**Product: driverless pallet stacker**

**Who and why**
- For plants and warehouses that run their own trucks and pay for their repairs.
- It fetches pallets, carries them and sets them on stations and racks without a driver.

**Load and lift**
- 1,600 kg at a load centre of 600 mm; lift 3,000 mm.
- Full lift with rated load within 40 s.
- Pallets 800 x 1,200 mm, entered from the narrow end: openings 100 mm high, no bottom boards across the way in.
- The floor under stations and racks is free to 100 mm.

**Travel and size**
- 1.7 m/s with rated load.
- Turning radius at most 1,900 mm.
- Mast lowered: at most 2,400 long, 1,000 wide and 3,100 mm high, over everything.
- Empty mass at most 1,300 kg.
- Short ramps to 3 %, side slopes to 2 %.

**Duty and surroundings**
- 15 pallets an hour, 16 hours a day, 300 days a year, for ten years.
- Dry halls, 5 to 40 °C.
- Two hours' work between charges, on 24 V. It charges itself from the site's floor plates: 20 mm high, 100 A.
- It finds its way without wires or lines in the floor.

**Safety**
- ISO 3691-4; people walk in the same aisles.
- A stop control within reach on each side.

**Repair**
- The customer's fitters change the battery, the wheels and the lift's wearing parts on site, with hand tools, a jack and a hoist.

**Business**
- 150 trucks a year.
- Mid-priced: cost counts, but downtime counts more.
- We have fabrication, machining, coating and electrical assembly in house, and regular suppliers of castings, forgings, mouldings, printed parts, gears, hydraulics and circuit boards.

---

**1. What the load asks for**

The rated load weighs 1,600 x 9.81 = 15.7 kN, or 7.85 kN a fork, 600 mm ahead of the fork face. Ten years of duty make 15 x 16 x 300 x 10 = 720,000 lifts, so welds in the load path must be sized for fatigue.

I estimate the lifted parts at 140 kg for the carriage with forks and 210 kg for the moving mast with its plungers.

**2. Where the wheels stand**

- *Counterbalanced truck:* with front wheels 150 mm behind the fork face, balance alone takes 1,600 x 750 / 1,000 = 1,200 kg of truck, centred one metre behind them. With a third in reserve that is 1,600 kg, over the 1,300 kg limit.
- *Legs outside the pallet:* 800 + 2 x 20 clearance + 2 x 100 of leg = 1,040 mm, over the width limit.
- *Legs under the forks:* chosen. The pallets and the floor under the racks allow it, and the load stays between the wheels.

The lowered forks fill the height from 22 to 90 mm. Each is a channel, 180 wide and 8 thick, over a solid leg of 110 x 55. The leg's top is 3 mm below the fork's top plate.

The load wheels, 85 mm in diameter, stand in windows in the forks. Their bogies pivot 1,305 mm from the drive wheel. They carry 1,600 x 1,205 / 1,305 = 1,480 kg of load and about 330 kg of truck: 450 kg on each of four rollers rated at 800 kg. Two rollers on a rocking bogie share the load over a floor joint.

The leg bends most at the foot plate's front edge: 8.9 kN x 785 mm / 55,500 mm³ = 126 MPa. S355 yields far above that, but each pallet puts 103 MPa of it beside the foot plate's weld, whose fatigue life must be worked out before release.

**3. The fork's root**

The moment at the heel is 7,850 x 600 = 4.7 kN m. The bare channel would see 4.71 x 10⁶ / 19,100 = 247 MPa beside a weld. Doublers of 20 and 12 mm, 430 long, bring it to about 100 MPa.

Each fork lands on a solid heel block that bridges the leg. The root is butt-welded right through and its toes on top and round the corners are ground. At 100 MPa a weld of fatigue class 80 lasts 2 million x 0.8³ = 1.0 million lifts, still to be tested. Where the doublers end, a load spread over the pallet puts 7,850 x 770² / 2,400 / 19,100 = 102 MPa on the bare channel, beside poorer welds. Their life isn't shown yet; if it falls short, the doublers' ends must be tapered and their welds ground, as the leg's cheeks, 30 mm further on, leave no room for longer doublers.

**4. A mast that fits under 3,100 mm**

The carriage is 700 high, so a fixed mast would need 3,700 mm. A second, moving stage solves that: it rises 1,500, and two leaf chains double this to 3,000 at the forks. A third stage would add rollers and chains that the lift doesn't need.

- **Uprights:** rolled channel, 120 x 55 x 15. The load's moment of 15.7 x 0.793 = 12.5 kN m on two channels gives 12.5 x 10⁶ / 2 / 91,500 = 68 MPa.
- **Carriage rollers:** 380 mm apart. 15.7 x 0.743 / 0.38 / 2 = 15 kN on each, which bends its 35 mm stub to about 50 MPa.
- **Chains:** (15.7 + 1.4) / 2 = 8.5 kN each, against a breaking load of 98 kN. The anchors take up 111 mm, or 3.6 % of the chain.
- **Pulley hanger:** a hook over the crosshead, so the pulleys don't hang on welds alone.

**5. Lifting force**

The 2:1 chains double the load on the cylinders: 2 x (15.7 + 1.4) + 2.1 = 36 kN. One central cylinder would push where the pulleys hang. Two plungers of 40 mm, beside the mast, leave that space free. They need 36,000 / 2,513 = 14.3 MPa, or 143 bar. They give 40 kN at 160 bar, and the relief valve opens at 180.

The pump's 7.5 l/min raises the plungers at 50 mm/s and the forks at 100, so a full lift takes 30 s. The plungers take 3.8 l from a 7 l tank. Each barrel has a strap at its top, so only the bare plunger can buckle, at π² x 210,000 x 125,700 / 1,530² = 111 kN against 18. Each port has a hose-burst valve.

**6. One steered drive wheel**

The drive wheel is 230 x 75 and steers ±95°, so the truck can turn about its load wheels. The farthest body corner then sweeps a radius of 1,669 mm.

| | Needed | Available |
|---|---|---|
| Traction, level (2 % rolling drag) | 2,800 kg x 9.81 x 0.02 x 0.115 m = 63 N m | 130 N m rated |
| Traction, 3 % ramp | 158 N m | 300 N m peak |
| Steering on the spot | 7.5 kN x 0.8 x 75/4 mm = 112 N m | 200 N m rated |

The 7.5 kN on the wheel is an estimate. The steering motor works through 40:1 and a gear pair of 20 and 100 teeth. A four-point slewing ring carries wheel load and side thrust, so the steering gearbox carries neither.

The gears hang below the deck, where a finger could reach them from the floor. A tray of 2 mm sheet, welded under the deck, closes them in. The drive is lowered through its window, which leaves a gap of 15 mm beside the ring gear, 150 mm from where teeth meet.

Two casters, 600 mm apart, steady the body. Rigid ones would lift the drive wheel off on uneven floor; separately sprung ones would let a raised load roll the truck. I mount both on one sprung rocker: together they rise about 8 and drop 7 mm, but neither gives way alone. Six 1 mm shims on each come out as the drive tyre wears.

**7. Seeing and stopping**

The navigation scanner looks over the lowered mast: its optics are above 2,750, the mast's top at 2,673. Two safety scanners look through a slot at the rear corners. A third looks along the forks, and that way the truck is held to 0.3 m/s.

Stop buttons, scanners and fork sensors act through a safety controller. It removes motor torque, applies the spring brake and shuts the lowering valve. A tilt sensor on the control plate reports to it too.

**8. Power and cables**

The lithium iron phosphate battery holds 25.6 V x 173 Ah = 4.4 kWh. I estimate 1.1 kWh an hour: 15 lifts at 25 Wh, travel half the time, and electronics.

The controllers, computer and switchgear, other than the charging parts, sit on one aluminium plate behind the rear door, which also spreads their heat. The drive's cables gather on the steering axis and swing in a bow, which takes the twist. The fork cable runs over its own pulley, and a spring keeps it taut as the chains stretch.

**9. Making 150 a year**

This volume doesn't pay for large press tools or moulds.

- Chassis, masts and carriage: sawn bar and channel with laser- or plasma-cut plate, welded and powder-coated; S355 where loads are high.
- Covers: DC01 sheet, mostly 2 mm, laser-cut and, where the shape asks for it, bent or rolled. Rim: 5 mm S235, to take knocks.
- Pins, stubs, pulleys and anchors: turned. Steering gears: hobbed 42CrMo4.
- Drive plate: milled in one set-up, so the slewing ring and gearbox centres agree.
- Mast guard: routed polycarbonate. Scanner hood: printed ASA, painted.
- Bought: drive unit, steering motor, slewing ring, cylinders, power pack, chains, rollers, casters, battery, controllers and sensors.

**10. Assembly and service**

1. Weld and coat the chassis with the outer mast.
2. Fit bogies, rocker and casters; lower the drive in from above.
3. Strap on the cylinders. Run the carriage into the inner mast, lower both, and reeve the chains.
4. Fit the rear scanners, power pack, controls, tray and battery.
5. Mount the sensor head and guard, then rim, header, roof, sides, the fork-side scanner and the rear door.

The battery slides out behind a lift-off side door. Chain nuts, caster shims and wheel screws need hand tools. The complete drive is slower to remove: it is hoisted straight up, so sensor head, roof, control plate, power pack, battery and tray come off first. Its wheel must be steered straight before that, or the gearbox catches under the gear guard.

**11. Check against the brief**

| Target | Verdict |
|---|---|
| 1,600 kg at 600 mm | static stresses met: at most 126 MPa of those worked out, against a yield of 335; overload to be tested |
| Lift 3,000 mm; within 40 s | met: 3,000; 30 s by calculation |
| Pallets; free floor height | met: forks 90 high, load wheels 85, under 100 |
| 1.7 m/s | body first 3,100 / 60 / 22 x π x 0.23 = 1.70 m/s, but 1.61 on a tyre worn by 6 mm, for which the motor must be shown to reach 3,270 rpm; missed forks first, at 0.3 m/s: the buyer must be asked |
| Turning radius 1,900 | met: 1,669 |
| Length, width, height | met: 2,085; 868 over the stop buttons; 2,800 |
| Mass 1,300 kg | about 1,200 kg by adding up the parts; to be weighed |
| Ramps 3 %, side slope 2 % | to be tested |
| 720,000 lifts | open: welds of legs and doublers to be worked out, then tested |
| Two hours a charge | about four estimated; to be tested |
| Floor plates | to be tested: the shoes press 4 mm. Level with the forks, the heel plate would clear the plates by only 2, and 6 mm of wear on the drive tyre lowers it by 6 x 700 / 1,305 = 3.2 mm, so it could short them. Its lower edge is therefore cut at 38 between the heel blocks, which leaves 38 - 20 - 3.2 = 14.8 mm. The blocks still reach down to 22, so the plates must fit into the 176 mm between them, and the buyer has to confirm their width |
| 5 to 40 °C | to be tested |
| Navigation without floor lines | to be tested |
| ISO 3691-4 | to be tested: bare, the steering gears would be within a finger's reach. Their guard leaves a gap of 168 - 153 = 15 mm, 150 mm from where teeth meet; ISO 13857 asks for 120. Still open is the edge of the guard's window: as the wheel steers, the gearbox's shoulder passes 283 - 280 = 3 mm below it and could nip a finger there; a soft lip must close that gap. Stopping distances and scanner fields also have to be worked out |
| Stop control on each side | met: 1,408 high; ISO 13850 asks for 600 to 1,700 |
| Repairs on site | to be tested: battery, wheels and chains are laid out for hand tools. Mast rollers need the inner mast hoisted out, its top 5.1 m up; whether the buyer has that height is still to be asked |
| Mid-priced | not costed |

Weak spots that stay open:

- With the full load raised, I expect a wheel to lift at about 4 % side slope, so the truck only creeps once its forks are above 300 mm. That alone doesn't keep it upright: above that height a tilt sensor stops travel and lifting when the truck leans more than the 2 % allowed, and a tilt test with the full load raised must prove the margin; if it can't, the casters must stand wider, and the body with them, as they now swivel within 6 mm of the rim.
- The raised mast blocks the navigation scanner's view towards the forks.
- Roof and side doors are flat sheets without returned edges, so they can flex.
- Grinding the edges of the large plates takes much labour.

For the buyer: no truck should be released until the tilt test is passed and the open welds are shown to last.

design.py (build123d, millimetres) builds the pieces and their assembly, and ends with product, the parts list, where each made piece names the folder of its shop programs. Its other words: bodies: what moves as one, the first standing still; joins: how the copies of a body hold; joints: a tree, each at 0 in the pose drawn; stops: copies that meet at the end of a range; couples: gears, screws, belts and cables; rolls: how it runs on the floor; springs: their two ends; cables: drawn only; order: each copy with the way it comes from, and how far; show: about six seconds of the product at work; along: threaded on before the wire is fixed; carries: the load of its use; yearly: how many are made in a year; spec: the ratings, loads, sizes and flows of such a product; drives: what moves each axis; tools: tool points with their payload. Part 1 of 6:

FILE: design.py
"""Driverless fork-over pallet stacker: 1600 kg, 3000 mm lift, 1.7 m/s. x runs from the fork face to the body."""
import math
from functools import cache

from build123d import *


# ---------------------------------------------------------------- sizes
# Forks and carriage
FORK_L, FORK_W, FORK_T = 1150, 180, 8
FORK_Y, FORK_TOP, FORK_LOW = 190, 90, 22
FORK_H = FORK_TOP - FORK_LOW
TIP_L, TIP_W, TIP_H = 150, 100, 28
TIP_ANGLE = math.degrees(math.atan((FORK_W - TIP_W) / 2 / TIP_L))
TIP_NOSE_X, TIP_NOSE_T, TIP_EYE_Z = 8 - FORK_L, 6, 72
FORK_WINDOW = (70, 84)
FORK_RELIEF = 9  # before each bend, wide enough for the deburring wheel
FORK_BEVEL, ROOT_FACE, HEEL_LAND = 6, 2, 12
DOUBLER_L, DOUBLER_H, INNER_DOUBLER_T, OUTER_DOUBLER_T = 430, FORK_H - FORK_T, 20, 12
HEEL_BLOCK, LEG_NOTCH_R = (FORK_W + 2 * HEEL_LAND, 180, 60), 9  # width, height, depth
LEG_NOTCH_HALF, HEEL_BLOCK_TOP = FORK_W / 2 - FORK_T - INNER_DOUBLER_T, FORK_LOW + HEEL_BLOCK[1]
HEEL_T, HEEL_LOW, HEEL_TOP, HEEL_TOP_HALF, HEEL_KNEE = 20, 38, 450, 215, 255
HEEL_HOLE, HEEL_HOLE_Z, HEEL_EYE, HEEL_EYE_AT = 62, 285, 26, (222, 322)
BRACKET_Y, BRACKET_T, BRACKET_Z, BRACKET_BACK = 95, 20, (105, 700), 205
BRACKET_KNEE, BRACKET_WINDOW, BRACKET_WINDOW_AT = (130, 600), 60, (68, 310)
FORK_ROLLER_Z, SIDE_ROLLER_Z, SIDE_ROLLER = (170, 550), (255, 660), (40, 20)  # cam follower KRE 40
SIDE_BLOCK, SIDE_STUD, SIDE_ECCENTRIC, SIDE_PLAY = (20, 46, 50), (18, 36.5), (22, 16), 0.5
TOE_X, TOE_R, WELD_RELIEF = 80, 10, 12
CONDUIT_D, CONDUIT_WALL, CONDUIT_L, CONDUIT_Z, CONDUIT_HOLE = 8, 1, 1000, 60, 8.5
CONDUIT_X, CONDUIT_Y = HEEL_BLOCK[2] - CONDUIT_L, FORK_Y + FORK_W / 2 - FORK_T - CONDUIT_D / 2
FORK_CLIP, TIP_CLIP_X, LEAD_Y, LEAD_Z, HEEL_CLIPS_Z = (12, 8, 10), -960, 135, 165, (130, 190)
FORK_BAR_Z, PALLET_EYE_Z, FORK_BOX_Z, WIRE_EYE_H = 330, 115, 390, 14

# Legs and load wheels
BOGIE_X, TANDEM = -700, 120
LEG_W, LEG_Z, LEG_TIP = 110, (24, 79), -580
LEG_H = LEG_Z[1] - LEG_Z[0]
CHEEK_T, CHEEK_X, LEG_NOSE_T = 15, (-830, -460), 20
LOAD_D, LOAD_W, HUB_D, HUB_BORE = 85, 80, 70, 40
LINK_T, LINK_H, LINK_PLAY = 12, 46, 0.5
AXLE_D, PIVOT_D, BUSH_D, BOGIE_SWING = 20, 22, 25, 5
AXLE_L = LEG_W - 2 * LINK_PLAY
AXLE_Z = LOAD_D / 2
PIVOT_Z = AXLE_Z + 4
B6204 = (20, 47, 14)  # bore, outside, width
AXLE_SEAT, PIVOT_PIN_D, AXLE_PIN = AXLE_D - 0.02, PIVOT_D - 0.04, (5, 40)
AXLE_RING_T, BEARING_SPACER_L = (AXLE_L - 2 * LINK_T - LOAD_W) / 2 - 0.1, LOAD_W - 2 * B6204[2]

# Mast
RAIL_DEPTH, RAIL_FLANGE, RAIL_WALL = 120, 55, 15  # rolled mast channel
INNER_X, INNER_Y, INNER_Z = 163, 180, (105, 2670)
OUTER_X, OUTER_Y, OUTER_TOP = 193, 245, 2570
INNER_BACK = INNER_X + RAIL_DEPTH / 2
STROKE = 1500  # the forks rise twice this
MAST_ROLLER_Z, INNER_TIE_Z, INNER_TIE = (170, 980), (260, 980), (12, 340, 120)
ROLLER = (35, 89.6, 27)  # bore, outside, width
STUB_COLLAR, STUB_SEAT_L, STUB_SPIGOT, STUB_BORE = (44, 14), 33.5, (24.8, 12), (20, 14)
STUB_HOLE, CLIP_35 = 25, (33, 1.6)  # groove to DIN 471
STUB_SEAT, PAD, PAD_PROUD, PAD_SCREW, PAD_LOCK_L = ROLLER[0] + 0.01, (STUB_BORE[0] - 0.08, 14), 2, (12, 30), 16
FORK_STOP, FORK_STOP_GAP = (40, 30, 40), 20  # the cylinders end the lift; the stops only keep the carriage in the mast
TIE_BACK, TIE_LOW, TIE_T, TIE_R = 385, 2365, 10, 35
TIE_NOTCH_Z, TIE_NOTCH_HALF, TIE_WINDOW, TIE_WINDOW_AT = 2425, (110, 190), (35, 50), (298, 2435)
CROSSHEAD_Z, CROSSHEAD_T, CROSSHEAD_X, CROSSHEAD_HALF = 2585, 50, (165, 340), (308, 240)
CROWN_Z, CROWN_T, CROWN_X, CROWN_HALF, CROWN_R = 2648, 25, (160, 315), 228, 70
HANGER_T, PULLEY_X, PULLEY_Z, CHAIN_R = 25, 208, 2500, 65
HANGER_NECK, HANGER_LAND, HANGER_PLAY, PULLEY_GUARD_Y = 45, 16, 0.5, (28, 82)
B3207 = (35, 72, 27)
PULLEY_SEAT = B3207[1] - 0.02
PULLEY_W, PULLEY_RIM, PULLEY_GAP, PULLEY_LIP, CLIP_72 = 43, 132, 35, 62, (75, 2.65)  # groove to DIN 472
CHAIN_PITCH, CHAIN_H, CHAIN_W, CHAIN_PITCHES = 19.05, 18, 27, 163  # leaf chain LH1244
CHAIN_LINKS = (44, 25)  # of these, at the mast and at the forks, never reach the pulley
CHAIN_Y = HANGER_T / 2 + STUB_COLLAR[1] + B3207[2] / 2
SHEAVE_W, SHEAVE_PIN_D, SHEAVE_BORE, SHEAVE_WASHER, FORK_CABLE_D = 16, STUB_BORE[0] - 0.03, STUB_BORE[0] + 0.2, (21, 37, 3), 8
SHEAVE_Y = HANGER_T / 2 + STUB_COLLAR[1] + STUB_SEAT_L + SHEAVE_WASHER[2] + 0.5 + SHEAVE_W / 2
BAR, MAST_BAR_Z, BAR_NOTCH = 40, 1480, (90, 150)  # the chains' anchor bars
ANCHOR_HEAD, ANCHOR_SHANK, ANCHOR_PIN_Z, ANCHOR_NUT = (30, 37), 160, 28, (16, 24, 14.8)
SPLIT_PIN, SPLIT_PIN_Z = (4, 32), 7 - ANCHOR_SHANK  # ISO 1234
# A new chain leaves each anchor so far above its bar; the two can then be drawn down by 111 in all, or 3.6 % of the chain.
ANCHOR_RISE = PULLEY_Z - (MAST_BAR_Z + FORK_BAR_Z) / 2 - BAR - ANCHOR_PIN_Z - (CHAIN_PITCHES * CHAIN_PITCH - math.pi * CHAIN_R) / 2
ANCHOR_SLOT, ANCHOR_SLOT_Y, CHAIN_PIN_D, CHAIN_PIN_HOLE = (7, 21), 6.7, 7.94, 8  # clevis for 4 x 4 lacing, ISO 4347
TENSIONER, TENSIONER_HEAD, TENSIONER_TRAVEL = (9, 14, 17), (24, 18), (-5, 30)  # bore, shank, spring guide
TENSIONER_HOLE = TENSIONER[1] + 0.5
TENSIONER_SPRING = (2, 22, 12, 95, 70)  # wire, outside, coils, free and fitted length: 42 to 93 N
RAM_D, RAM_X, RAM_TOP, SADDLE_T = 56, 198, 2555, 10
RAM_Y = OUTER_Y + SADDLE_T + RAM_D / 2  # clear of the upright's weld on the foot plate
PLUNGER_D, PORT_Z, RAM_WASHER_T = 40, 180, 6
STRAP_Z, STRAP_W, STRAP_T, STRAP_ENDS = 2475, 70, 5, (-70, 72)
STRAP_SCREW_X = (RAIL_DEPTH - RAIL_WALL) / 2
GUARD_X, GUARD_T, GUARD_HALF, GUARD_Z = 290, 4, 260, (1560, 2362)
GUARD_POSTS = [(side * 235, z) for side in (-1, 1) for z in (1790, 2180)]
GUARD_POST_D, GUARD_HOLE, GUARD_R, CABLE_EYE_Z = 16, 10, 8, 2300
GUARD_STUD_L, GUARD_STUD_DEPTH = 45, 16
DUCT, DUCT_Y, DUCT_Z = (30, 40, 2), 200, (1600, 2340)
MAST_SWITCH, MAST_SWITCH_Z, VANE, VANE_GAP = (40, 24, 62), 2515, (40, 6, 175), 8

# Body
HALF, NOSE_X, BODY_X, REAR_X, CORNER_R = 400, 60, 250, 935, 75
ROOF_Z, SLOPE, SKIN, SEAM = 1620, 25, 2, 1
RIM_Z, RIM_T, RIM_SEAM_X, SKIRT_Z, PLINTH_TOP, PLINTH_T = (38, 115), 5, 720, 140, 335, 3
DOOR_BAY_X, DOOR_BAY_TOP, DOOR_BORDER = 621, 1470, 17
LATCHES, LATCH_D = [(427, 438), (427, 1240)], 60
DOOR_FRAME_T, DOOR_LAP, DOOR_CLEAR = 3, 22, ((270, 585), (375, 1303))
LOCATOR_H, LOCATOR_PLAY = 24, 0.3
HOOK_W, HOOK_LEG, HOOK_TONGUE, HOOK_ANGLE, HOOKS_X = 40, 18, 22, 10, (310, 545)
REAR_DOOR_HALF, REAR_DOOR_TOP, REAR_DOOR_RETURN = 275, 1143, 20
MAST_NOTCH_X, MAST_NOTCH_HALF = 297, 275
POCKET_X, POCKET_HALF, POCKET_Z, POCKET_TILT, POCKET_L = 862, 120, 1206, 60, 144
SCREEN, SCREEN_T = (200, 120), 6
SCREEN_BODY, SCREEN_SCREWS = (168, 98, 30), (186, 100)
KEY_AT, BUTTON_PITCH, BUTTON_HOLE = (339, 1521), 67, 22.5  # holes to IEC 60947-5-1
STRIP_L, STRIP_W, STRIP_DEPTH, STRIP_WALL, STRIP_FLOOR = 219, 38, 10, 8, 3
LOW_LIGHT_AT, LOW_LIGHT_L, HIGH_LIGHT_S, HIGH_LIGHT_L, LIGHT_W = (443, 234), 295, 372, 115, 20
PEEP, PEEP_Z, PEEP_ANGLE = 36, 195, 27
PEEP_SIDES = [PEEP_ANGLE + side * math.degrees(math.asin(PEEP / 2 / CORNER_R)) for side in (-1, 1)]
TAB_LEGS, TAB_W, TAB_T, TAB_HOLE, CLINCH_D = (35, 43), 30, 3, 28, 8.7
FRONT_TAB_Z, REAR_TAB_Z, HEADER_TAB_Z, ROOF_TAB_S = (185, 290, 1560), (420, 1080), (1170, 1230), (190, 560)
DOOR_BOLT_Y, DOOR_BOLT_Z, DOOR_PIN_RISE, PAN_X, PAN_Z, PAN_T = 90, 127, 20, 820, 46, 3
DOWEL, PRESS = (8, 20), 0.02  # ISO 2338, and how much smaller its hole is reamed

# Chassis
WALL_X, WALL_T, WALL_HALF = OUTER_X + RAIL_DEPTH / 2, 8, 394  # the bulkhead
WALL_BACK = WALL_X + WALL_T
FOOT_X, FOOT_T = TOE_X + 5, 20
FOOT_TOP = LEG_Z[1] + FOOT_T
DECK_Z, DECK_T, DECK_INSET, DECK_BACK = 335, 15, 10, 910
DECK_TOP = DECK_Z + DECK_T
BEAM_Y, BEAM_T, BEAM_KNEE, BEAM_END, BEAM_LOW = 340, 10, 595, 778, 210
CASTER_X, CASTER_Y, CASTER_D, CASTER_W, CASTER_TRAIL = 713, 300, 115, 55, 32
CASTER_H, CASTER_BOLTS, CASTER_PLATE, SHIM_T, SHIMS = 168, (80, 105), (110, 135, 8), 1, 6
SEAT_X, SEAT_W, SEAT_T, CASTER_STOP_X, CASTER_STOP_HOLE, CASTER_STOP_HEAD = (-84, 60), 144, 20, -68, 14.5, 18
CASTER_POST, CASTER_RISE, CASTER_DROP = (60, 4), 10, 10  # the gaps from a seat up to its post, and down to its stop screw's head
SEAT_Z = CASTER_H + SHIMS * SHIM_T
SEAT_TOP, POST_LOW = SEAT_Z + SEAT_T, SEAT_Z + SEAT_T + CASTER_RISE
ROCKER_X, ROCKER_Z, ROCKER_BAR, ROCKER_HALF, ROCKER_ROOT = 865, SEAT_Z + SEAT_T / 2, 40, 205, 70
ROCKER_BUSH, ROCKER_FLANGE = (20, 23, 20), (30, 1.5)  # bore, seat, length under the flange
ROCKER_PILOT, ROCKER_SEAT_L, ROCKER_PLAY = ROCKER_BUSH[1] - 0.5, 23, 0.5
ROCKER_LUG, ROCKER_PIN = (60, 20, 25), (ROCKER_BUSH[0] - 0.04, 55)  # the lug's width, thickness and reach below the pin
ROCKER_LUG_Y = ROCKER_HALF + ROCKER_FLANGE[1] + ROCKER_PLAY
ROCKER_RANGE = [math.degrees(math.atan(gap / (ROCKER_X - CASTER_X - x)))
                for gap, x in ((-CASTER_DROP, CASTER_STOP_X - CASTER_STOP_HEAD / 2), (CASTER_RISE, -CASTER_POST[0] / 2))]
# Wire, outside, coils, free and fitted length: each spring presses with 1240 N, and with 850 to 1740 N over its travel.
CASTER_SPRING = (8, 48, 11, 162, DECK_Z - SEAT_TOP)
TUBE, TUBE_WALL, SLEEVE, FRAME_Y, MID_POST_X, MID_POST_T, REAR_POST_X = 30, 3, (12, 2.5), 300, 510, 20, 905
ROOF_RAIL_DROP = SKIN + TAB_HOLE
DROP_HALF, DROP_T, DROP_BOLTS = 130, 8, [(870, -90), (870, 90)]  # the rim's rear carrier
RIM_BOLTS_X, RIM_BOLT_Y = (100, 150), 372
SKID_X, SKID, TRAY_HALF, TRAY_T = (305, 395), (40, 20), 345, 5
TRAY_RIM, TRAY_BOLTS_Y, TRAY_SINK, TRAY_SUNK = 35, (-270, 0, 270), 11.5, 0.15  # countersunk so that an M5 head lies under flush
BATTERY, BATTERY_BASE, BATTERY_X, BATTERY_BOLT_Y = (170, 600, 420), (200, 8), 377, 320
KEEPER, KEEPER_STOP_Y, BATTERY_LUG_Y = (16, 10), -330, 200
KEEPER_X, KEEPER_Z = BATTERY_BASE[0] / 2 + TRAY_T - KEEPER[0] / 2, BATTERY_BASE[1] + 1
BATTERY_Z = DECK_TOP + SKID[0] + TRAY_T
BATTERY_TOP, BATTERY_PLUG_Y = BATTERY_Z + BATTERY[2], -200
SCANNER_AT, SCANNER_R, SCANNER_Z, SCANNER_PLUG = (866, 331), 50, (100, 145, 225), 24
SCANNER_BOLTS, SCANNER_BRACKET_T = [(-15, -20), (-15, 20)], 5
FORK_SCANNER_AT, FORK_SCANNER_HALF, FORK_SCANNER_BOLTS = (110, 343), 30, [(85, -15), (85, 15)]
HOSE_WAY, CHARGE_WAY, SENSOR_WAY, LIGHT_WAY = (600, 255), (502, 215), (502, 255), (640, 368)  # cable ways in the deck
SWITCH_WAY, ENCODER_WAY, SCANNER_WAY = (-275, 1500), (0, 145), (320, 275)  # cable ways in the bulkhead
WALL_WAYS = [SWITCH_WAY, ENCODER_WAY, SCANNER_WAY]
HOSE_WAY_D, CHARGE_WAY_D, DECK_WAY_D = 70, 30, 22
ENCODER_X, COLLECTOR_BOLTS, COLLECTOR_POLE_X, SHOE_Z = 150, [(-45, 108), (45, 108)], 90, 16

# Drive and steering
DRIVE_X, WHEEL_D, WHEEL_W, STEER_RANGE = BOGIE_X + 1305, 230, 75, 95
WHEEL_Z, WHEEL_PCD, WHEEL_FACE = WHEEL_D / 2, 80, -16
LAY_Y, HELICAL_RATIO, BEVEL_RATIO, HELICAL_Z = 85, 4, 5.5, (248, 270)
GEARBOX_TOP, MOTOR_D, MOTOR_TOP, BRAKE_TOP, MOTOR_END = 288, 170, 580, 635, 675
MODULE, RING_TEETH, PINION_TEETH, GEAR_W, BACKLASH, STEER_RATIO, LEAD_IN = 3, 100, 20, 25, 0.25, 40, 0.5
STEER_X = DRIVE_X + MODULE * (RING_TEETH + PINION_TEETH) / 2
SLEW_BORE, SLEW_RACE, SLEW_D, SLEW_H, SLEW_STEP, SLEW_PCD = 180, 236, 290, 35, 5, (204, 266)
SLEW_Z = GEARBOX_TOP + GEAR_W
DRIVE_PLATE_X, DRIVE_PLATE_HALF, DRIVE_PLATE_T = (-180, 240), 190, 20
DRIVE_PLATE_TOP = DECK_TOP + DRIVE_PLATE_T
SLEW_RECESS = SLEW_Z + SLEW_STEP + SLEW_H - DECK_TOP
DRIVE_BOLTS = [(x, y) for x in (-105, 150) for y in (-165, 165)]  # the front pair stands behind the battery
DRIVE_DOWEL, DRIVE_DOWELS, DOWEL_HOLE, DOWEL_SLOT_L = (10, 30), [(-150, 150), (200, -160)], 10.2, 16
ANGLE_BEARING, ANGLE_CASE, ANGLE_NOSE, ANGLE_SHAFT, ANGLE_PINION = -36, 58, 36, 10, (12, 28, 12)  # face width, hub and its length
STEER_NOSE, STEER_BOLTS, STEER_SHAFT, KEY = 60, 72, 22, (6, 20)  # key to DIN 6885
STOP_PIN_D, STOP_PIN_DEPTH, STOP_ARC, CENTRE_SWITCH_R, TARGET_L = 12, 16, (92, 112), 105, 20
GEAR_GUARD_X, GEAR_GUARD_HALF, GEAR_GUARD_T, GEAR_GUARD_Z = (-180, 224), 180, 2, 283  # its floor lies 3 above the gearbox's shoulder and 3 below the gears
GEAR_GUARD_WINDOW, GEAR_GUARD_SHAFT = (260, 166, [(92, 0), (92, 120), (66, 133)]), 30  # round the gearbox, its shoulder and its axle housing; round the pinion's shaft
CENTRE_REACH = DRIVE_PLATE_TOP - (SLEW_Z + SLEW_H - STOP_PIN_DEPTH + TARGET_L + 1.5)
GUIDE_BACK, GUIDE_Z, GUIDE_T, GUIDE_EYE_X, GUIDE_EYE_D, GUIDE_BOLTS = -58, 779, 3, 6, 44, [(-42, -11), (-42, 11)]
PACK_AT, PACK_Z, PACK_BLOCK, PACK_BRACKET_T = (735, 255), 660, (130, 156, 60), 10
TANK, TANK_NECK = (220, 150, 260), (120, 18)
PACK_BOLTS = [(PACK_AT[0] + dx, 372) for dx in (-40, 40)]

# Sensor head
HEAD_X, HEAD_HALF, HEAD_END, HEAD_Z, HEAD_T = 552, 116, 635, (2380, 2425), 8
HEAD_BOLTS, HEAD_DOWELS = [(-82, 2411), (82, 2411)], [(-45, 2392), (45, 2392)]  # the screws stand clear above the shelf
SHELF_X, SHELF_Z = (450, 614), 2392
POST_D, POST_WALL, CAP, CAP_Z, CAP_BOLTS = 100, 3, 130, 2602, 96
POST_WAYS = (2450, 2560)
ARM_T, ARM_HALF, ARM_X, ARM_WEB, TONGUE_L, TONGUE_ANGLE, TONGUE_HALF = 3, 80, (488, 795), (576, 625, 112), 145, 62, 66
ARM_TOP = CAP_Z + HEAD_T + ARM_T
HOOD_R, HOOD_Z, HOOD_EDGE, HOOD_WALL, HOOD_SKIRT = (111, 103), (2620, 2750), 12, 3, (18, 2528)
HOOD_SLIT_Z, HOOD_SLIT = 2657, (5, 88)  # height, degrees
SPACER_H, DISC_D, DISC_T, HOOD_BOLTS = 12, 206, 6, [(0, -86), (0, 86), (-86, 0)]
DISC_Z, HOOD_STUD_H = ARM_TOP + SPACER_H, 100
LIDAR_TOP, LIDAR_NECK, LIDAR_CAP = 2800, 62, 80
LIDAR_BOLTS, ANTENNA_X, CAMERA_S = [(42, 0), (0, 42), (-42, 0), (0, -42)], 80, 90

# Electrical plate: u is across the truck, v up from the plate's middle
PANEL_X, PANEL_Z, PANEL, PANEL_T = MID_POST_X + MID_POST_T / 2, 1070, (630, 620), 6
PANEL_BOLTS_V, PANEL_WAYS = (-280, 0, 280), [(-260, 110), (-80, 88), (80, 88), (260, 88)]
CONTROLLER, CONTROLLER_U, CONTROLLER_V, CONTROLLER_BOLTS = (130, 170, 55), (-160, 0, 160), 205, (112, 150)
POLE_H, PLUS_POLE, MINUS_POLE, PHASES, BUSBAR = 65, (-25, 62), (25, 32), [(u, -12) for u in (-30, 0, 30)], (20, 4)
CONTROLLER_PLUGS = [*((u, -58) for u in (-36, -12, 12, 36)), (40, -38)]  # bus in, two for brake and encoder, bus out, key
FEED_U, LUG_REACH, BUSBAR_END = 80, 17, 13  # the busbars are fed between the controllers
FEED_LUG, STEERING_LUG = (8.4, 3, 13, 30), (6.4, 2, 8, 20)  # hole, thickness, barrel and its height
# Bore, outside, thickness: heavy washers to DIN 7349, and conical spring washers to DIN 6796, which their screws press flat
POLE_WASHER, POLE_SPRING, FEED_WASHER, FEED_SPRING = (6.4, 17, 3), (6.4, 14, 1.5), (8.4, 21, 4), (8.4, 18, 2)
M8_WASHER = (8.4, 16, 1.6)  # ISO 7089
BOARD_AT, BOARD, BOARD_T, BOARD_BOLTS, STANDOFF_H = (165, 10), (150, 90), 1.6, (140, 80), 12
BOARD_PLUGS = [(u, v) for v in (32, -32) for u in (-52, -26, 0, 26, 52)]
DIN_AT, DIN_L = (-165, -190), 280  # top-hat rail 35 x 7.5 to EN 60715
TRUNK, TRUNK_V, TRUNK_H, TRUNK_WALL, TRUNK_BOLTS_U = (580, 60, 60), -95, 100, 2, (-220, 10, 220)  # the wiring duct
TRUNK_SLOT, TRUNK_PITCH = 12, 20
STAY_V, STAY_X, STAY_T, STAY_BOLTS = 108, 706, 4, [(-15, 86), (15, 86)]
SOCKET_H, PANEL_WAY_D, EYE_D, CAMERA_T = 8, 44, 12, 16
SAFETY_PORTS = ("near stop", "contactor", "board", "far stop", "network",
                "near scanner", "bus", "centre switch", "far scanner", "supply",
                "charge contactor", "mast switch", "height encoder", "fork scanner", "angle encoder",
                "valve driver", "lowering valve", "traction encoder", "fork sensors", "brake driver",
                "brake", "tilt sensor")
# name: middle on the plate or the bulkhead, case, sockets on its face
MODULES = {
    "fuse": ((-250, 10), (36, 90, 40), [(0, 28), (0, -28)]),
    "contactor": ((-160, 10), (70, 80, 65), [(-20, -22), (20, 22), (20, -22), (-20, 22), (20, 0)]),
    "steering fuse": ((-100, 10), (30, 60, 40), [(0, -20), (0, 20)]),
    "converter": ((-10, 10), (130, 80, 36), [(-50, 25), (-50, -25), (-30, -25), (50, -25), (50, 25), (-30, 25), (30, -25)]),
    "computer": ((120, -190), (150, 140, 55), [(u, v) for v in (40, -40) for u in (-60, -20, 20, 60)]),
    "sounder": ((240, -190), (50, 50, 35), [(0, 12)]),
    "tilt sensor": ((266, 10), (40, 50, 25), [(0, -12)]),
    "key relay": ((-270, DIN_AT[1]), (45, 100, 80), [(u, v) for v in (36, 0, -36) for u in (-10, 10)]),
    "safety": ((-180, DIN_AT[1]), (110, 100, 80), [(u, v) for v in (38, 19, 0, -19, -38) for u in (-40, -20, 0, 20, 40)]),
    "switch": ((-100, DIN_AT[1]), (36, 100, 80), [(0, v) for v in (40, 20, 0, -20, -40)]),
    "radio": ((-60, DIN_AT[1]), (36, 100, 80), [(0, 36), (0, 0), (0, -36)]),
    "charge contactor": ((210, 1000), (60, 70, 55), [(15, -20), (-15, 20), (15, 20)]),
    "charge fuse": ((95, 1000), (36, 90, 40), [(0, 20), (0, -28)]),
}
EAR = 10  # a module's screws stand this far outside its case

EDGE_BREAK, SMALL_HOLE = 0.4, 25  # cut edges that a hand can meet are broken at 45 degrees, but not those of small holes
PITCH = {3: 0.5, 4: 0.7, 5: 0.8, 6: 1, 8: 1.25, 10: 1.5, 12: 1.75, 16: 2}
CLEAR = {3: 3.4, 4: 4.5, 5: 5.5, 6: 6.6, 8: 9, 10: 11, 12: 13.5, 16: 17.5}
SIDES = (-1, 1)
X, Y, Z = Vector(1, 0, 0), Vector(0, 1, 0), Vector(0, 0, 1)


# ---------------------------------------------------------------- drawing aids
def sin(degrees):
    return math.sin(math.radians(degrees))


def cos(degrees):
    return math.cos(math.radians(degrees))


def tan(degrees):
    return math.tan(math.radians(degrees))


def roof(x, below=0):
    """Height of the sloping top at x, or of a plane that lies so far below it."""
    return ROOF_Z - (x - BODY_X) * tan(SLOPE) - below / cos(SLOPE)


def on_strip(s):
    """(x, z) on the line of the controls, s from the key switch."""
    return KEY_AT[0] + s * cos(SLOPE), KEY_AT[1] - s * sin(SLOPE)


def grid(width, height, middle=(0, 0)):
    return [(middle[0] + i * width / 2, middle[1] + j * height / 2) for i in SIDES for j in SIDES]


def circle_of(count, diameter, start=0):
    return [(diameter / 2 * cos(start + 360 * k / count), diameter / 2 * sin(start + 360 * k / count)) for k in range(count)]


def symmetric(*half):
    """The corners of a half outline, followed by their images across the sketch's y axis."""
    return [*half, *((-c[0], *c[1:]) for c in reversed(half))]


def facing(at, way, x_dir=None):
    """A place whose z axis points along way."""
    return Location(Plane(origin=at, z_dir=way, x_dir=x_dir))


def outline(*corners, mode=Mode.ADD):
    """A polygon in the open sketch; a third number rounds that corner."""
    with BuildSketch() as shape:
        Polygon(*(c[:2] for c in corners), align=None)
        for x, y, *radius in corners:
            if radius:
                fillet(shape.vertices().sort_by_distance((x, y, 0))[0], radius[0])
    add(shape.sketch, mode=mode)


def bent(points, t, r):
    """In the open sketch, a sheet of thickness t that lies left of the points, bent with inside radius r."""
    points = [Vector(*p) for p in points]
    lefts = [Z.cross(b - a).normalized() for a, b in zip(points, points[1:])]
    face, back = [], []
    for k, p in enumerate(points):
        before, after = lefts[max(k - 1, 0)], lefts[min(k, len(lefts) - 1)]
        q = p + (before + after) * (t / (1 + before.dot(after)))
        turn = before.cross(after).Z
        radii = [(), ()] if abs(turn) < 1e-9 else [(r + t,), (r,)] if turn > 0 else [(r,), (r + t,)]
        face.append((p.X, p.Y, *radii[0]))
        back.append((q.X, q.Y, *radii[1]))
    outline(*face, *reversed(back))


def circles(d, centres, mode=Mode.SUBTRACT):
    with Locations(*centres):
        Circle(d / 2, mode=mode)


def window(width, height, at, r=2, mode=Mode.SUBTRACT):
    with Locations(at):
        RectangleRounded(width, height, r, mode=mode)


def block(xs, ys, zs, mode=Mode.ADD):
    with Locations(tuple(sum(span) / 2 for span in (xs, ys, zs))):
        Box(*(abs(b - a) for a, b in (xs, ys, zs)), mode=mode)


def rods(d, starts, way, length, mode=Mode.ADD):
    with Locations(*(facing(start, way) for start in starts)):
        Cylinder(d / 2, length, align=(Align.CENTER, Align.CENTER, Align.MIN), mode=mode)


def holes(d, starts, way, depth):
    rods(d, starts, way, depth, Mode.SUBTRACT)


def spun(profile, at=Location(), mode=Mode.ADD):
    """A body of revolution from (radius, z) corners."""
    with BuildSketch(Plane(at * Location(Plane.XZ))) as half:
        outline(*profile)
    revolve(half.sketch, Axis(at), mode=mode)


def groove(inner, outer, low, high):
    spun([(inner / 2, low), (outer / 2, low), (outer / 2, high), (inner / 2, high)], mode=Mode.SUBTRACT)


def blind_taps(d, starts, way, depth):
    """Threads of that depth, with the tapping drill three pitches deeper."""
    core, end = (d - PITCH[d]) / 2, depth + 3 * PITCH[d]
    for start in starts:
        spun([(0, 0), (d / 2, 0), (d / 2, depth), (core, depth), (core, end), (0, end + 0.6 * core)], facing(start, way), Mode.SUBTRACT)


def deburred(blank, *ways, sheet=None, seams=()):
    """The blank with its cut edges broken: round its outermost faces along these ways, or round both sides of a bent sheet of that thickness.
    Small holes stay square, and so do the edges in the planes of seams, which are welded."""
    def is_open(edge):
        normal, other = (face.normal_at(edge @ 0.5) for face in piece.faces() if edge in face.edges())
        in_seam = any(all(abs(seam.to_local_coords(edge @ at).Z) < 0.01 for at in (0, 0.5, 1)) for seam in seams)
        return normal.get_angle(other) > 60 and not in_seam and not (edge.is_closed and round(2 * edge.radius) <= SMALL_HOLE)

    with BuildPart() as piece:
        add(blank)
        if sheet:
            edges = piece.edges().filter_by(lambda edge: abs(edge.length - sheet) > 0.01)
        else:
            edges = ShapeList(face for way in ways for face in piece.faces().group_by(Axis((0, 0, 0), way))[-1]).edges()
        chamfer(edges.filter_by(is_open), EDGE_BREAK)
    return piece.part


def ring_profile(bore, outside, length, edge):
    """Half section of a ring whose four edges are chamfered."""
    a, b = bore / 2, outside / 2
    return [(a + edge, 0), (b - edge, 0), (b, edge), (b, length - edge), (b - edge, length), (a + edge, length), (a, length - edge), (a, edge)]


def pin_profile(d, length, edge):
    return [(0, 0), (d / 2 - edge, 0), (d / 2, edge), (d / 2, length - edge), (d / 2 - edge, length), (0, length)]


def involute_gear(teeth):
    """In the open sketch, a spur gear of 20 degrees with a tooth on +x."""
    pitch = MODULE * teeth / 2
    base, tip, root = pitch * cos(20), pitch + MODULE, pitch - 1.25 * MODULE

    def flank(r):
        roll = math.acos(min(base / r, 1))
        return math.degrees((math.pi * MODULE / 2 - BACKLASH) / (2 * pitch) + tan(20) - math.radians(20) - math.tan(roll) + roll)

    def point(r, angle):
        return r * cos(angle), r * sin(angle)

    start = max(base, root)
    radii = [start, (start + tip) / 2, tip]
    with BuildLine() as rim:
        for k in range(teeth):
            middle, step = 360 * k / teeth, 360 / teeth
            for side in SIDES:
                ThreePointArc(*(point(r, middle + side * flank(r)) for r in radii))
                if start > root:
                    Line(point(root, middle + side * flank(start)), point(start, middle + side * flank(start)))
            Line(point(tip, middle - flank(tip)), point(tip, middle + flank(tip)))
            Line(point(root, middle + flank(start)), point(root, middle + step - flank(start)))
    make_face(rim.edges())


def flat_bar(width, height, length, drilled=()):
    """A sawn bar along z, centred on the origin in x and y; drilled: (d, x, z) through y."""
    with BuildPart() as bar:
        with BuildSketch():
            Rectangle(width, height)
        extrude(amount=length)
        for d, x, z in drilled:
            holes(d, [(x, -height / 2, z)], Y, height)
    return bar.part


def box_section(width, height, wall):
    RectangleRounded(width, height, 1.5 * wall)
    RectangleRounded(width - 2 * wall, height - 2 * wall, 0.5 * wall, mode=Mode.SUBTRACT)


def box_tube(width, height, wall, length):
    with BuildPart() as tube:
        with BuildSketch():
            box_section(width, height, wall)
        extrude(amount=length)
    return tube.part


def ring(bore, outside, length, edge=0.3):
    with BuildPart() as part:
        spun(ring_profile(bore, outside, length, edge))
    return part.part


def pin(d, length, edge):
    with BuildPart() as part:
        spun(pin_profile(d, length, edge))
    return part.part


def coil_spring(wire, outside, coils, free, fitted):
    with BuildPart() as spring:
        with BuildSketch():
            Circle(outside / 2)
            Circle(outside / 2 - wire, mode=Mode.SUBTRACT)
        extrude(amount=fitted)
    return spring.part


# ---------------------------------------------------------------- chassis, one weldment
def leg_blank():
    return flat_bar(LEG_W, LEG_H, WALL_X - LEG_TIP)


def make_leg():
    return deburred(leg_blank(), Z, -Z)


def leg_cheek_blank():
    """Origin on the bogie's pivot; a set screw from above locks the pivot pin."""
    front, back = (x - BOGIE_X for x in CHEEK_X)
    low, high = (z - PIVOT_Z for z in LEG_Z)
    with BuildPart() as cheek:
        with BuildSketch():
            outline((front, low + 12), (front + 30, low), (back, low), (back, high), (front, high, 6))
            circles(PIVOT_D, [(0, 0)])
        extrude(amount=CHEEK_T)
        holes(8, [(0, 0, CHEEK_T / 2)], Y, high)
    return cheek.part


def make_leg_cheek():
    return deburred(leg_cheek_blank(), Z, -Z)


def make_leg_nose():
    return flat_bar(LEG_NOSE_T, 35, LEG_W)


def foot_plate_blank():
    """Lies across both legs, and carries the outer mast and the cylinders."""
    with BuildPart() as plate:
        with BuildSketch():
            outline((FOOT_X, -WALL_HALF, 10), (WALL_X, -WALL_HALF), (WALL_X, WALL_HALF), (FOOT_X, WALL_HALF, 10))
            circles(20.5, [(RAM_X, side * RAM_Y) for side in SIDES])
            circles(8, [(x, side * RIM_BOLT_Y) for x in RIM_BOLTS_X for side in SIDES])
            circles(6, [(ENCODER_X, side * 45) for side in SIDES])
            circles(6, [(FORK_SCANNER_AT[0] + x, FORK_SCANNER_AT[1] + y) for x, y in FORK_SCANNER_BOLTS])
        extrude(amount=FOOT_T)
    return plate.part


def make_foot_plate():
    return deburred(foot_plate_blank(), Z, -Z, seams=[Plane.YZ.offset(WALL_X)])


def bulkhead_blank():
    top, ear = roof(WALL_BACK, 8), OUTER_Y + 10
    with BuildPart() as wall:
        with BuildSketch():
            outline(*symmetric((WALL_HALF, RIM_Z[0], 6), (WALL_HALF, top, 6), (ear, top, 6), (ear, MAST_BAR_Z, 4), (BAR_NOTCH[0], MAST_BAR_Z),
                               (BAR_NOTCH[0], MAST_BAR_Z - BAR_NOTCH[1], 15)))
            circles(CLEAR[6], [(side * (HALF - SKIN - TAB_HOLE), z) for side in SIDES for z in FRONT_TAB_Z])
            circles(30, [(side * RAM_Y, PORT_Z) for side in SIDES])
            circles(16, WALL_WAYS)  # M16 x 1.5 for cable glands
            circles(8, COLLECTOR_BOLTS)
            circles(5, [at for name in ON_WALL for at in module_bolts(name)])
        extrude(amount=WALL_T)
    return wall.part


def make_bulkhead():
    return deburred(bulkhead_blank(), Z, -Z)


def scanner_place(side):
    """The scanner looks out along the corner's diagonal."""
    return Pos(SCANNER_AT[0], side * SCANNER_AT[1]) * Rot(0, 0, side * 45)


def on_scanner(side, x, y):
    spot = (scanner_place(side) * Pos(x, y)).position
    return spot.X, spot.Y


DECK_WAYS = [SENSOR_WAY, *((LIGHT_WAY[0], side * LIGHT_WAY[1]) for side in SIDES), *(on_scanner(side, SCANNER_PLUG, 0) for side in SIDES)]
ANGLE_AT = (STEER_X - DRIVE_X) * cos(ANGLE_BEARING), (STEER_X - DRIVE_X) * sin(ANGLE_BEARING)


def make_deck():
    half, back, r, bay = HALF - DECK_INSET, REAR_X - DECK_INSET, CORNER_R - DECK_INSET, REAR_DOOR_HALF + 5
    with BuildPart() as deck:
        with BuildSketch():
            outline((WALL_BACK, -half), (back, -half, r), (back, -bay), (DECK_BACK, -bay, 4), (DECK_BACK, bay, 4), (back, bay), (back, half, r), (WALL_BACK, half))
            circles(340, [(DRIVE_X, 0)])
            circles(80, [(STEER_X, 0)])
            circles(72, [(DRIVE_X + ANGLE_AT[0], ANGLE_AT[1])])
            circles(HOSE_WAY_D, [HOSE_WAY])
            circles(CHARGE_WAY_D, [CHARGE_WAY])
            circles(DECK_WAY_D, DECK_WAYS)
            circles(12, [(DRIVE_X + x, y) for x, y in DRIVE_BOLTS])
            circles(DRIVE_DOWEL[0] - PRESS, [(DRIVE_X + x, y) for x, y in DRIVE_DOWELS])
            circles(12, [(CASTER_X + CASTER_STOP_X, side * CASTER_Y) for side in SIDES])
            circles(10, PACK_BOLTS)
            circles(CLEAR[5], [on_scanner(side, *at) for side in SIDES for at in SCANNER_BOLTS])
        extrude(amount=DECK_T)
    return deck.part


def side_beam_blank():
    """Carries the drive's load forward; its lower edge meets the bulkhead in line with the foot plate."""
    with BuildPart() as beam:
        with BuildSketch():
            outline((WALL_BACK, LEG_Z[1]), (BEAM_KNEE, LEG_Z[1], 10), (BEAM_KNEE + 20, BEAM_LOW, 20), (BEAM_END, BEAM_LOW), (BEAM_END, DECK_Z), (WALL_BACK, DECK_Z))
        extrude(amount=BEAM_T)
    return beam.part


def make_side_beam():
    return deburred(side_beam_blank(), Z, -Z, seams=[Plane.YZ.offset(WALL_BACK), Plane.ZX.offset(DECK_Z)])


def make_caster_post():
    """Hangs from the deck and guides the caster's spring; its lower end is the upper stop."""
    return box_tube(CASTER_POST[0], *CASTER_POST, DECK_Z - POST_LOW)


def make_rocker_lug():
    """Hangs from the deck. Origin on the rocker's axis; a set screw from behind locks the pin."""
    width, t, below = ROCKER_LUG
    with BuildPart() as lug:
        with BuildSketch():
            outline(*symmetric((width / 2, -below, 15), (width / 2, DECK_Z - ROCKER_Z)))
            circles(ROCKER_BUSH[0], [(0, 0)])
        extrude(amount=t)
        holes(8, [(0, 0, t / 2)], X, width / 2)
    return lug.part


def make_rocker_bar():
    """Links both casters: they rise and fall together on their springs, but neither gives way alone, so the truck can't roll on them."""
    seat, pilot = ROCKER_BUSH[1] / 2, ROCKER_PILOT / 2
    with BuildPart() as bar:
        with BuildSketch():
            Rectangle(ROCKER_BAR, ROCKER_BAR)
        extrude(amount=ROCKER_HALF, both=True)
        for side in SIDES:
            spun([(0, 0), (seat, 0), (seat, ROCKER_SEAT_L), (pilot, ROCKER_SEAT_L), (0, ROCKER_SEAT_L + 0.6 * pilot)], facing(side * ROCKER_HALF * Z, -side * Z), Mode.SUBTRACT)
    return bar.part


def make_rocker_pin():
    return pin(*ROCKER_PIN, 1)


def make_caster_seat():
    """An arm of the rocker, with its origin on the swivel; the near one lies turned over. Its neck runs at 45 degrees, between the drive and the scanner."""
    (front, back), half = SEAT_X, SEAT_W / 2
    root, outer = ROCKER_X - ROCKER_BAR / 2 - CASTER_X, ROCKER_HALF - CASTER_Y
    inner, flank = outer - ROCKER_ROOT, root - ROCKER_BAR / 2
    with BuildPart() as seat:
        with BuildSketch():
            outline((root, inner), (root, outer), (flank, outer, 8), (flank, back - flank, 20), (back, 0, 20), (back, half, 8), (front, half, 8), (front, -half, 8),
                    (back + inner + half, -half, 20), (back, inner, 20))
            circles(10, grid(*CASTER_BOLTS))
            circles(CASTER_STOP_HOLE, [(CASTER_STOP_X, 0)])
        extrude(amount=SEAT_T)
    return seat.part


def make_caster_shim():
    """One comes out from each caster for every 1 that the drive tyre wears, which keeps the seats off their posts."""
    with BuildPart() as shim:
        with BuildSketch():
            RectangleRounded(*CASTER_PLATE[:2], 12)
            circles(CLEAR[10], grid(*CASTER_BOLTS))
        extrude(amount=SHIM_T)
    return shim.part


def make_rim_carrier():
    """Hangs from the deck's rear edge, and holds the rim's pan and the rear door's feet."""
    low = PAN_Z + PAN_T - DECK_Z
    with BuildPart() as carrier:
        with BuildSketch(Plane.XZ):
            bent([(-60, low), (0, low), (0, 0)], DROP_T, 1.5 * DROP_T)
        extrude(amount=DROP_HALF, both=True)
        holes(8, [(x - DECK_BACK, y, low) for x, y in DROP_BOLTS], Z, DROP_T)
        holes(6, [(0, side * DOOR_BOLT_Y, DOOR_BOLT_Z - DECK_Z) for side in SIDES], -X, DROP_T)
        holes(DOWEL[0] - PRESS, [(0, side * DOOR_BOLT_Y, DOOR_BOLT_Z + DOOR_PIN_RISE - DECK_Z) for side in SIDES], -X, DROP_T)
    return carrier.part


def make_gear_guard():
    """Hangs from the deck and closes in the steering gears; the drive is lowered through its window, steered straight.
    Origin on the steering axis, at its underside"""
    (front, back), t, rise = GEAR_GUARD_X, GEAR_GUARD_T, DECK_Z - GEAR_GUARD_Z
    gearbox, shoulder, axle_housing = GEAR_GUARD_WINDOW
    with BuildPart() as guard:
        with BuildSketch(Plane.XZ):
            bent([(front, rise), (front, 0), (back, 0), (back, rise)], t, t)
        extrude(amount=GEAR_GUARD_HALF, both=True)
        holes(gearbox, [(0, 0, 0)], Z, t)
        holes(shoulder, [(0, LAY_Y, 0)], Z, t)
        with BuildSketch():
            outline(*symmetric(*axle_housing))
        extrude(amount=t, mode=Mode.SUBTRACT)
        holes(GEAR_GUARD_SHAFT, [(STEER_X - DRIVE_X, 0, 0)], Z, t)
    return guard.part


def make_gear_guard_end():
    return flat_bar(GEAR_GUARD_T, DECK_Z - GEAR_GUARD_Z, GEAR_GUARD_X[1] - GEAR_GUARD_X[0])


def post_height(x):
    return roof(x, ROOF_RAIL_DROP + TUBE / 2) - DECK_TOP


def frame_post(x, section):
    """In the open part, a post from the deck up to the sloping roof rail."""
    extrude(section.sketch, amount=post_height(x) + TUBE)
    split(bisect_by=Plane(origin=(0, 0, post_height(x)), z_dir=(sin(SLOPE), 0, cos(SLOPE))), keep=Keep.BOTTOM)


def make_mid_post():
    with BuildPart() as post:
        with BuildSketch() as section:
            Rectangle(MID_POST_T, TUBE)
        frame_post(MID_POST_X, section)
        holes(6, [(MID_POST_T / 2, 0, PANEL_Z + v - DECK_TOP) for v in PANEL_BOLTS_V], -X, MID_POST_T)
    return post.part


def make_rear_post():
    with BuildPart() as post:
        with BuildSketch() as section:
            box_section(TUBE, TUBE, TUBE_WALL)
        frame_post(REAR_POST_X, section)
        holes(SLEEVE[0], [(0, -TUBE / 2, z - DECK_TOP) for z in REAR_TAB_Z + HEADER_TAB_Z], Y, TUBE)
    return post.part


ROOF_RAIL_L = (REAR_POST_X + TUBE / 2 - WALL_BACK) / cos(SLOPE)


def make_roof_rail():
    """Along z from the bulkhead; both ends are mitred to stand upright."""
    with BuildPart() as rail:
        with BuildSketch(Plane.XY.offset(-TUBE)):
            box_section(TUBE, TUBE, TUBE_WALL)
        extrude(amount=ROOF_RAIL_L + 2 * TUBE)
        upright = (-sin(SLOPE), 0, cos(SLOPE))
        split(bisect_by=Plane(origin=(0, 0, 0), z_dir=upright), keep=Keep.TOP)
        split(bisect_by=Plane(origin=(0, 0, ROOF_RAIL_L), z_dir=upright), keep=Keep.BOTTOM)
        holes(SLEEVE[0], [(0, -TUBE / 2, s) for s in ROOF_TAB_S], Y, TUBE)
    return rail.part


def make_frame_sleeve():
    """Welded through a tube and dressed flush, so that a cover's screw can't crush the tube."""
    with BuildPart() as sleeve:
        with BuildSketch():
            Circle(SLEEVE[0] / 2)
            Circle(SLEEVE[0] / 2 - SLEEVE[1], mode=Mode.SUBTRACT)
        extrude(amount=TUBE)
    return sleeve.part


def make_battery_skid():
    with BuildPart() as skid:
        with BuildSketch():
            Rectangle(SKID[1], SKID[0])
        extrude(amount=TRAY_HALF, both=True)
        blind_taps(8, [(0, SKID[0] / 2, side * BATTERY_BOLT_Y) for side in SIDES], -Y, 16)
        blind_taps(5, [(0, SKID[0] / 2, y) for y in TRAY_BOLTS_Y], -Y, 14)
    return skid.part


TRAY_BOLTS = [(x, y) for x in SKID_X for y in TRAY_BOLTS_Y]


def make_battery_tray():
    """Countersunk screws hold it on the skids while the battery slides out; it comes off only to let the drive out."""
    half, sink = BATTERY_BASE[0] / 2 + 2 * TRAY_T, TRAY_SINK / 2
    with BuildPart() as tray:
        with BuildSketch(Plane.XZ):
            bent([(-half, TRAY_RIM), (-half, 0), (half, 0), (half, TRAY_RIM)], TRAY_T, TRAY_T)
        extrude(amount=TRAY_HALF, both=True)
        holes(CLEAR[8], [(x - BATTERY_X, side * BATTERY_BOLT_Y, 0) for x in SKID_X for side in SIDES], Z, TRAY_T)
        with Locations(*((x - BATTERY_X, y, TRAY_T) for x, y in TRAY_BOLTS)):
            CounterSinkHole(CLEAR[5] / 2, sink, TRAY_T, counter_sink_angle=90)
    return tray.part


def make_battery_keeper():
    """Lies over the battery's base, so that it can't tip as it is drawn out; a screw's head ends the pull."""
    return flat_bar(*KEEPER, 2 * TRAY_HALF, [(8, 0, TRAY_HALF - KEEPER_STOP_Y)])


# ---------------------------------------------------------------- outer mast
def mast_channel(length):
    """In the open part, the channel along z: the back of its web lies on y = 0."""
    with BuildSketch() as section:
        half = RAIL_DEPTH / 2
        outline(*symmetric((half, 0), (half, RAIL_FLANGE), (half - RAIL_WALL, RAIL_FLANGE), (half - RAIL_WALL, RAIL_WALL)))
    extrude(section.sketch, amount=length)


def make_outer_upright():
    with BuildPart() as upright:
        mast_channel(OUTER_TOP - FOOT_TOP)
        blind_taps(8, [(side * STRAP_SCREW_X, 0, STRAP_Z - FOOT_TOP) for side in SIDES], Y, 18)
    return upright.part


def top_tie_blank():
    """Joins the outer uprights behind the pulleys. Origin between them, at its lower edge."""
    depth, height, notch = TIE_BACK - WALL_X, OUTER_TOP - TIE_LOW, TIE_NOTCH_Z - TIE_LOW
    with BuildPart() as tie:
        with BuildSketch():
            bent([(0, -OUTER_Y), (depth, -OUTER_Y), (depth, OUTER_Y), (0, OUTER_Y)], TIE_T, TIE_R)
        extrude(amount=height)
        with BuildSketch(Plane.YZ.offset(depth)):
            outline(*symmetric((TIE_NOTCH_HALF[0], notch, 15), (TIE_NOTCH_HALF[1], height)))
            circles(10, [(y, z - TIE_LOW) for y, z in HEAD_BOLTS], Mode.ADD)
            circles(DOWEL[0] - PRESS, [(y, z - TIE_LOW) for y, z in HEAD_DOWELS], Mode.ADD)
        extrude(amount=-TIE_T, mode=Mode.SUBTRACT)
        with BuildSketch(Plane.XZ):
            window(*TIE_WINDOW, (TIE_WINDOW_AT[0] - WALL_X, TIE_WINDOW_AT[1] - TIE_LOW), 5, Mode.ADD)
        extrude(amount=OUTER_Y, both=True, mode=Mode.SUBTRACT)
        holes(5, [(TIE_WINDOW_AT[0] - WALL_X + side * 13, -OUTER_Y, MAST_SWITCH_Z + 20 - TIE_LOW) for side in SIDES], Y, TIE_T)
    return tie.part


def make_top_tie():
    return deburred(top_tie_blank(), sheet=TIE_T, seams=[Plane.YZ])


def anchor_bar(half, cable_hole, *more):
    """Along z, with holes for both chain anchors and for the fork cable"""
    return flat_bar(BAR, BAR, 2 * half, [(17, 0, half - CHAIN_Y), (17, 0, half + CHAIN_Y), (cable_hole, 0, half - SHEAVE_Y), *more])


def make_mast_anchor_bar():
    return anchor_bar(OUTER_Y, TENSIONER_HOLE)


TENSIONER_CLIP_Z, TENSIONER_LOW = BAR - TENSIONER_TRAVEL[0], -TENSIONER_SPRING[4] - TENSIONER_HEAD[1]
E_CLIP_12, TENSIONER_SOCKET = (12, 23, 1.3), (14.5, 9, 13)  # the core of M16 x 1.5, and how deep it is tapped and drilled

def tensioner_profile():
    """The outside, from the top down."""
    shank, guide, head, top = TENSIONER[1] / 2, TENSIONER[2] / 2, TENSIONER_HEAD[0] / 2, TENSIONER_CLIP_Z + 6
    return [(shank - 0.5, top), (shank, top - 0.5), (shank, -TENSIONER_TRAVEL[1]), (guide, -TENSIONER_TRAVEL[1]), (guide, -TENSIONER_SPRING[4]),
            (head, -TENSIONER_SPRING[4]), (head, TENSIONER_LOW)]


def make_cable_tensioner():
    """Slides in the mast's anchor bar. A gland in its head grips the fork cable and a spring draws it down,
    so that the cable gives when the chains stretch. Origin on the bar's underside"""
    profile, bore, core = tensioner_profile(), TENSIONER[0] / 2, TENSIONER_SOCKET[0] / 2
    end, floor = (TENSIONER_LOW + depth for depth in TENSIONER_SOCKET[1:])
    with BuildPart() as sleeve:
        spun([(bore, profile[0][1]), *profile, (8, TENSIONER_LOW), (8, end), (core, end), (core, floor), (bore, floor + 0.6 * (core - bore))])
        groove(E_CLIP_12[0], TENSIONER[2], TENSIONER_CLIP_Z, TENSIONER_CLIP_Z + 1.5)
    return sleeve.part


def make_guard_post():
    with BuildPart() as post:
        rods(GUARD_POST_D, [(0, 0, 0)], -Z, GUARD_X - WALL_X)
        blind_taps(8, [(0, 0, 0)], -Z, GUARD_STUD_DEPTH + 3)
    return post.part


def make_cable_duct():
    return box_tube(*DUCT, DUCT_Z[1] - DUCT_Z[0])


def make_cable_eye():
    """Holds the mast switch's cable on the near upright."""
    with BuildPart() as eye:
        with BuildSketch():
            outline((-13, 14), (-13, -14, 5), (28, -14, 5), (28, 14))
            circles(EYE_D, [(0, 0)])
        extrude(amount=TIE_T)
    return eye.part


def make_cylinder_saddle():
    """Packs the cylinder and its strap off the upright's web"""
    with BuildPart() as saddle:
        with BuildSketch():
            window(STRAP_ENDS[1] - STRAP_ENDS[0], STRAP_W, (sum(STRAP_ENDS) / 2, 0), 2, Mode.ADD)
            circles(CLEAR[8], [(OUTER_X - RAM_X + side * STRAP_SCREW_X, 0) for side in SIDES])
        extrude(amount=SADDLE_T)
    return saddle.part


def make_cylinder_strap():
    """A hat that the screws draw down on the barrel. Origin on the saddle, under the cylinder's axis."""
    half = RAM_D / 2 + 0.5
    with BuildPart() as strap:
        with BuildSketch():
            bent([(STRAP_ENDS[0], 0), (-half, 0), (-half, RAM_D), (half, RAM_D), (half, 0), (STRAP_ENDS[1], 0)], STRAP_T, STRAP_T)
        extrude(amount=STRAP_W / 2, both=True)
        holes(CLEAR[8], [(OUTER_X - RAM_X + side * STRAP_SCREW_X, 0, 0) for side in SIDES], Y, STRAP_T)
    return strap.part


def make_guard():
    with BuildPart() as guard:
        with BuildSketch():
            window(2 * GUARD_HALF, GUARD_Z[1] - GUARD_Z[0], (0, sum(GUARD_Z) / 2), GUARD_R, Mode.ADD)
            circles(GUARD_HOLE, GUARD_POSTS)  # with room to expand
        extrude(amount=GUARD_T)
    return guard.part


# ---------------------------------------------------------------- inner mast
def inner_upright(side):
    with BuildPart() as upright:
        mast_channel(INNER_Z[1] - INNER_Z[0])
        holes(STUB_HOLE, [(side * (INNER_X - OUTER_X), 0, z - INNER_Z[0]) for z in MAST_ROLLER_Z], Y, RAIL_WALL)
    return upright.part


def make_inner_upright_near():
    return deburred(inner_upright(-1), Z, -Z)


def make_inner_upright_far():
    return deburred(inner_upright(1), Z, -Z)


def make_inner_tie():
    return flat_bar(INNER_TIE[0], INNER_TIE[2], INNER_TIE[1])


def round_uprights(front, *outer):
    """In the open sketch, a plate that wraps both inner uprights from behind; x across the truck, y along it."""
    outline(*symmetric((INNER_Y, INNER_BACK), (INNER_Y, front), *outer))
    circles(14, [(side * INNER_Y, INNER_BACK) for side in SIDES])  # corner reliefs
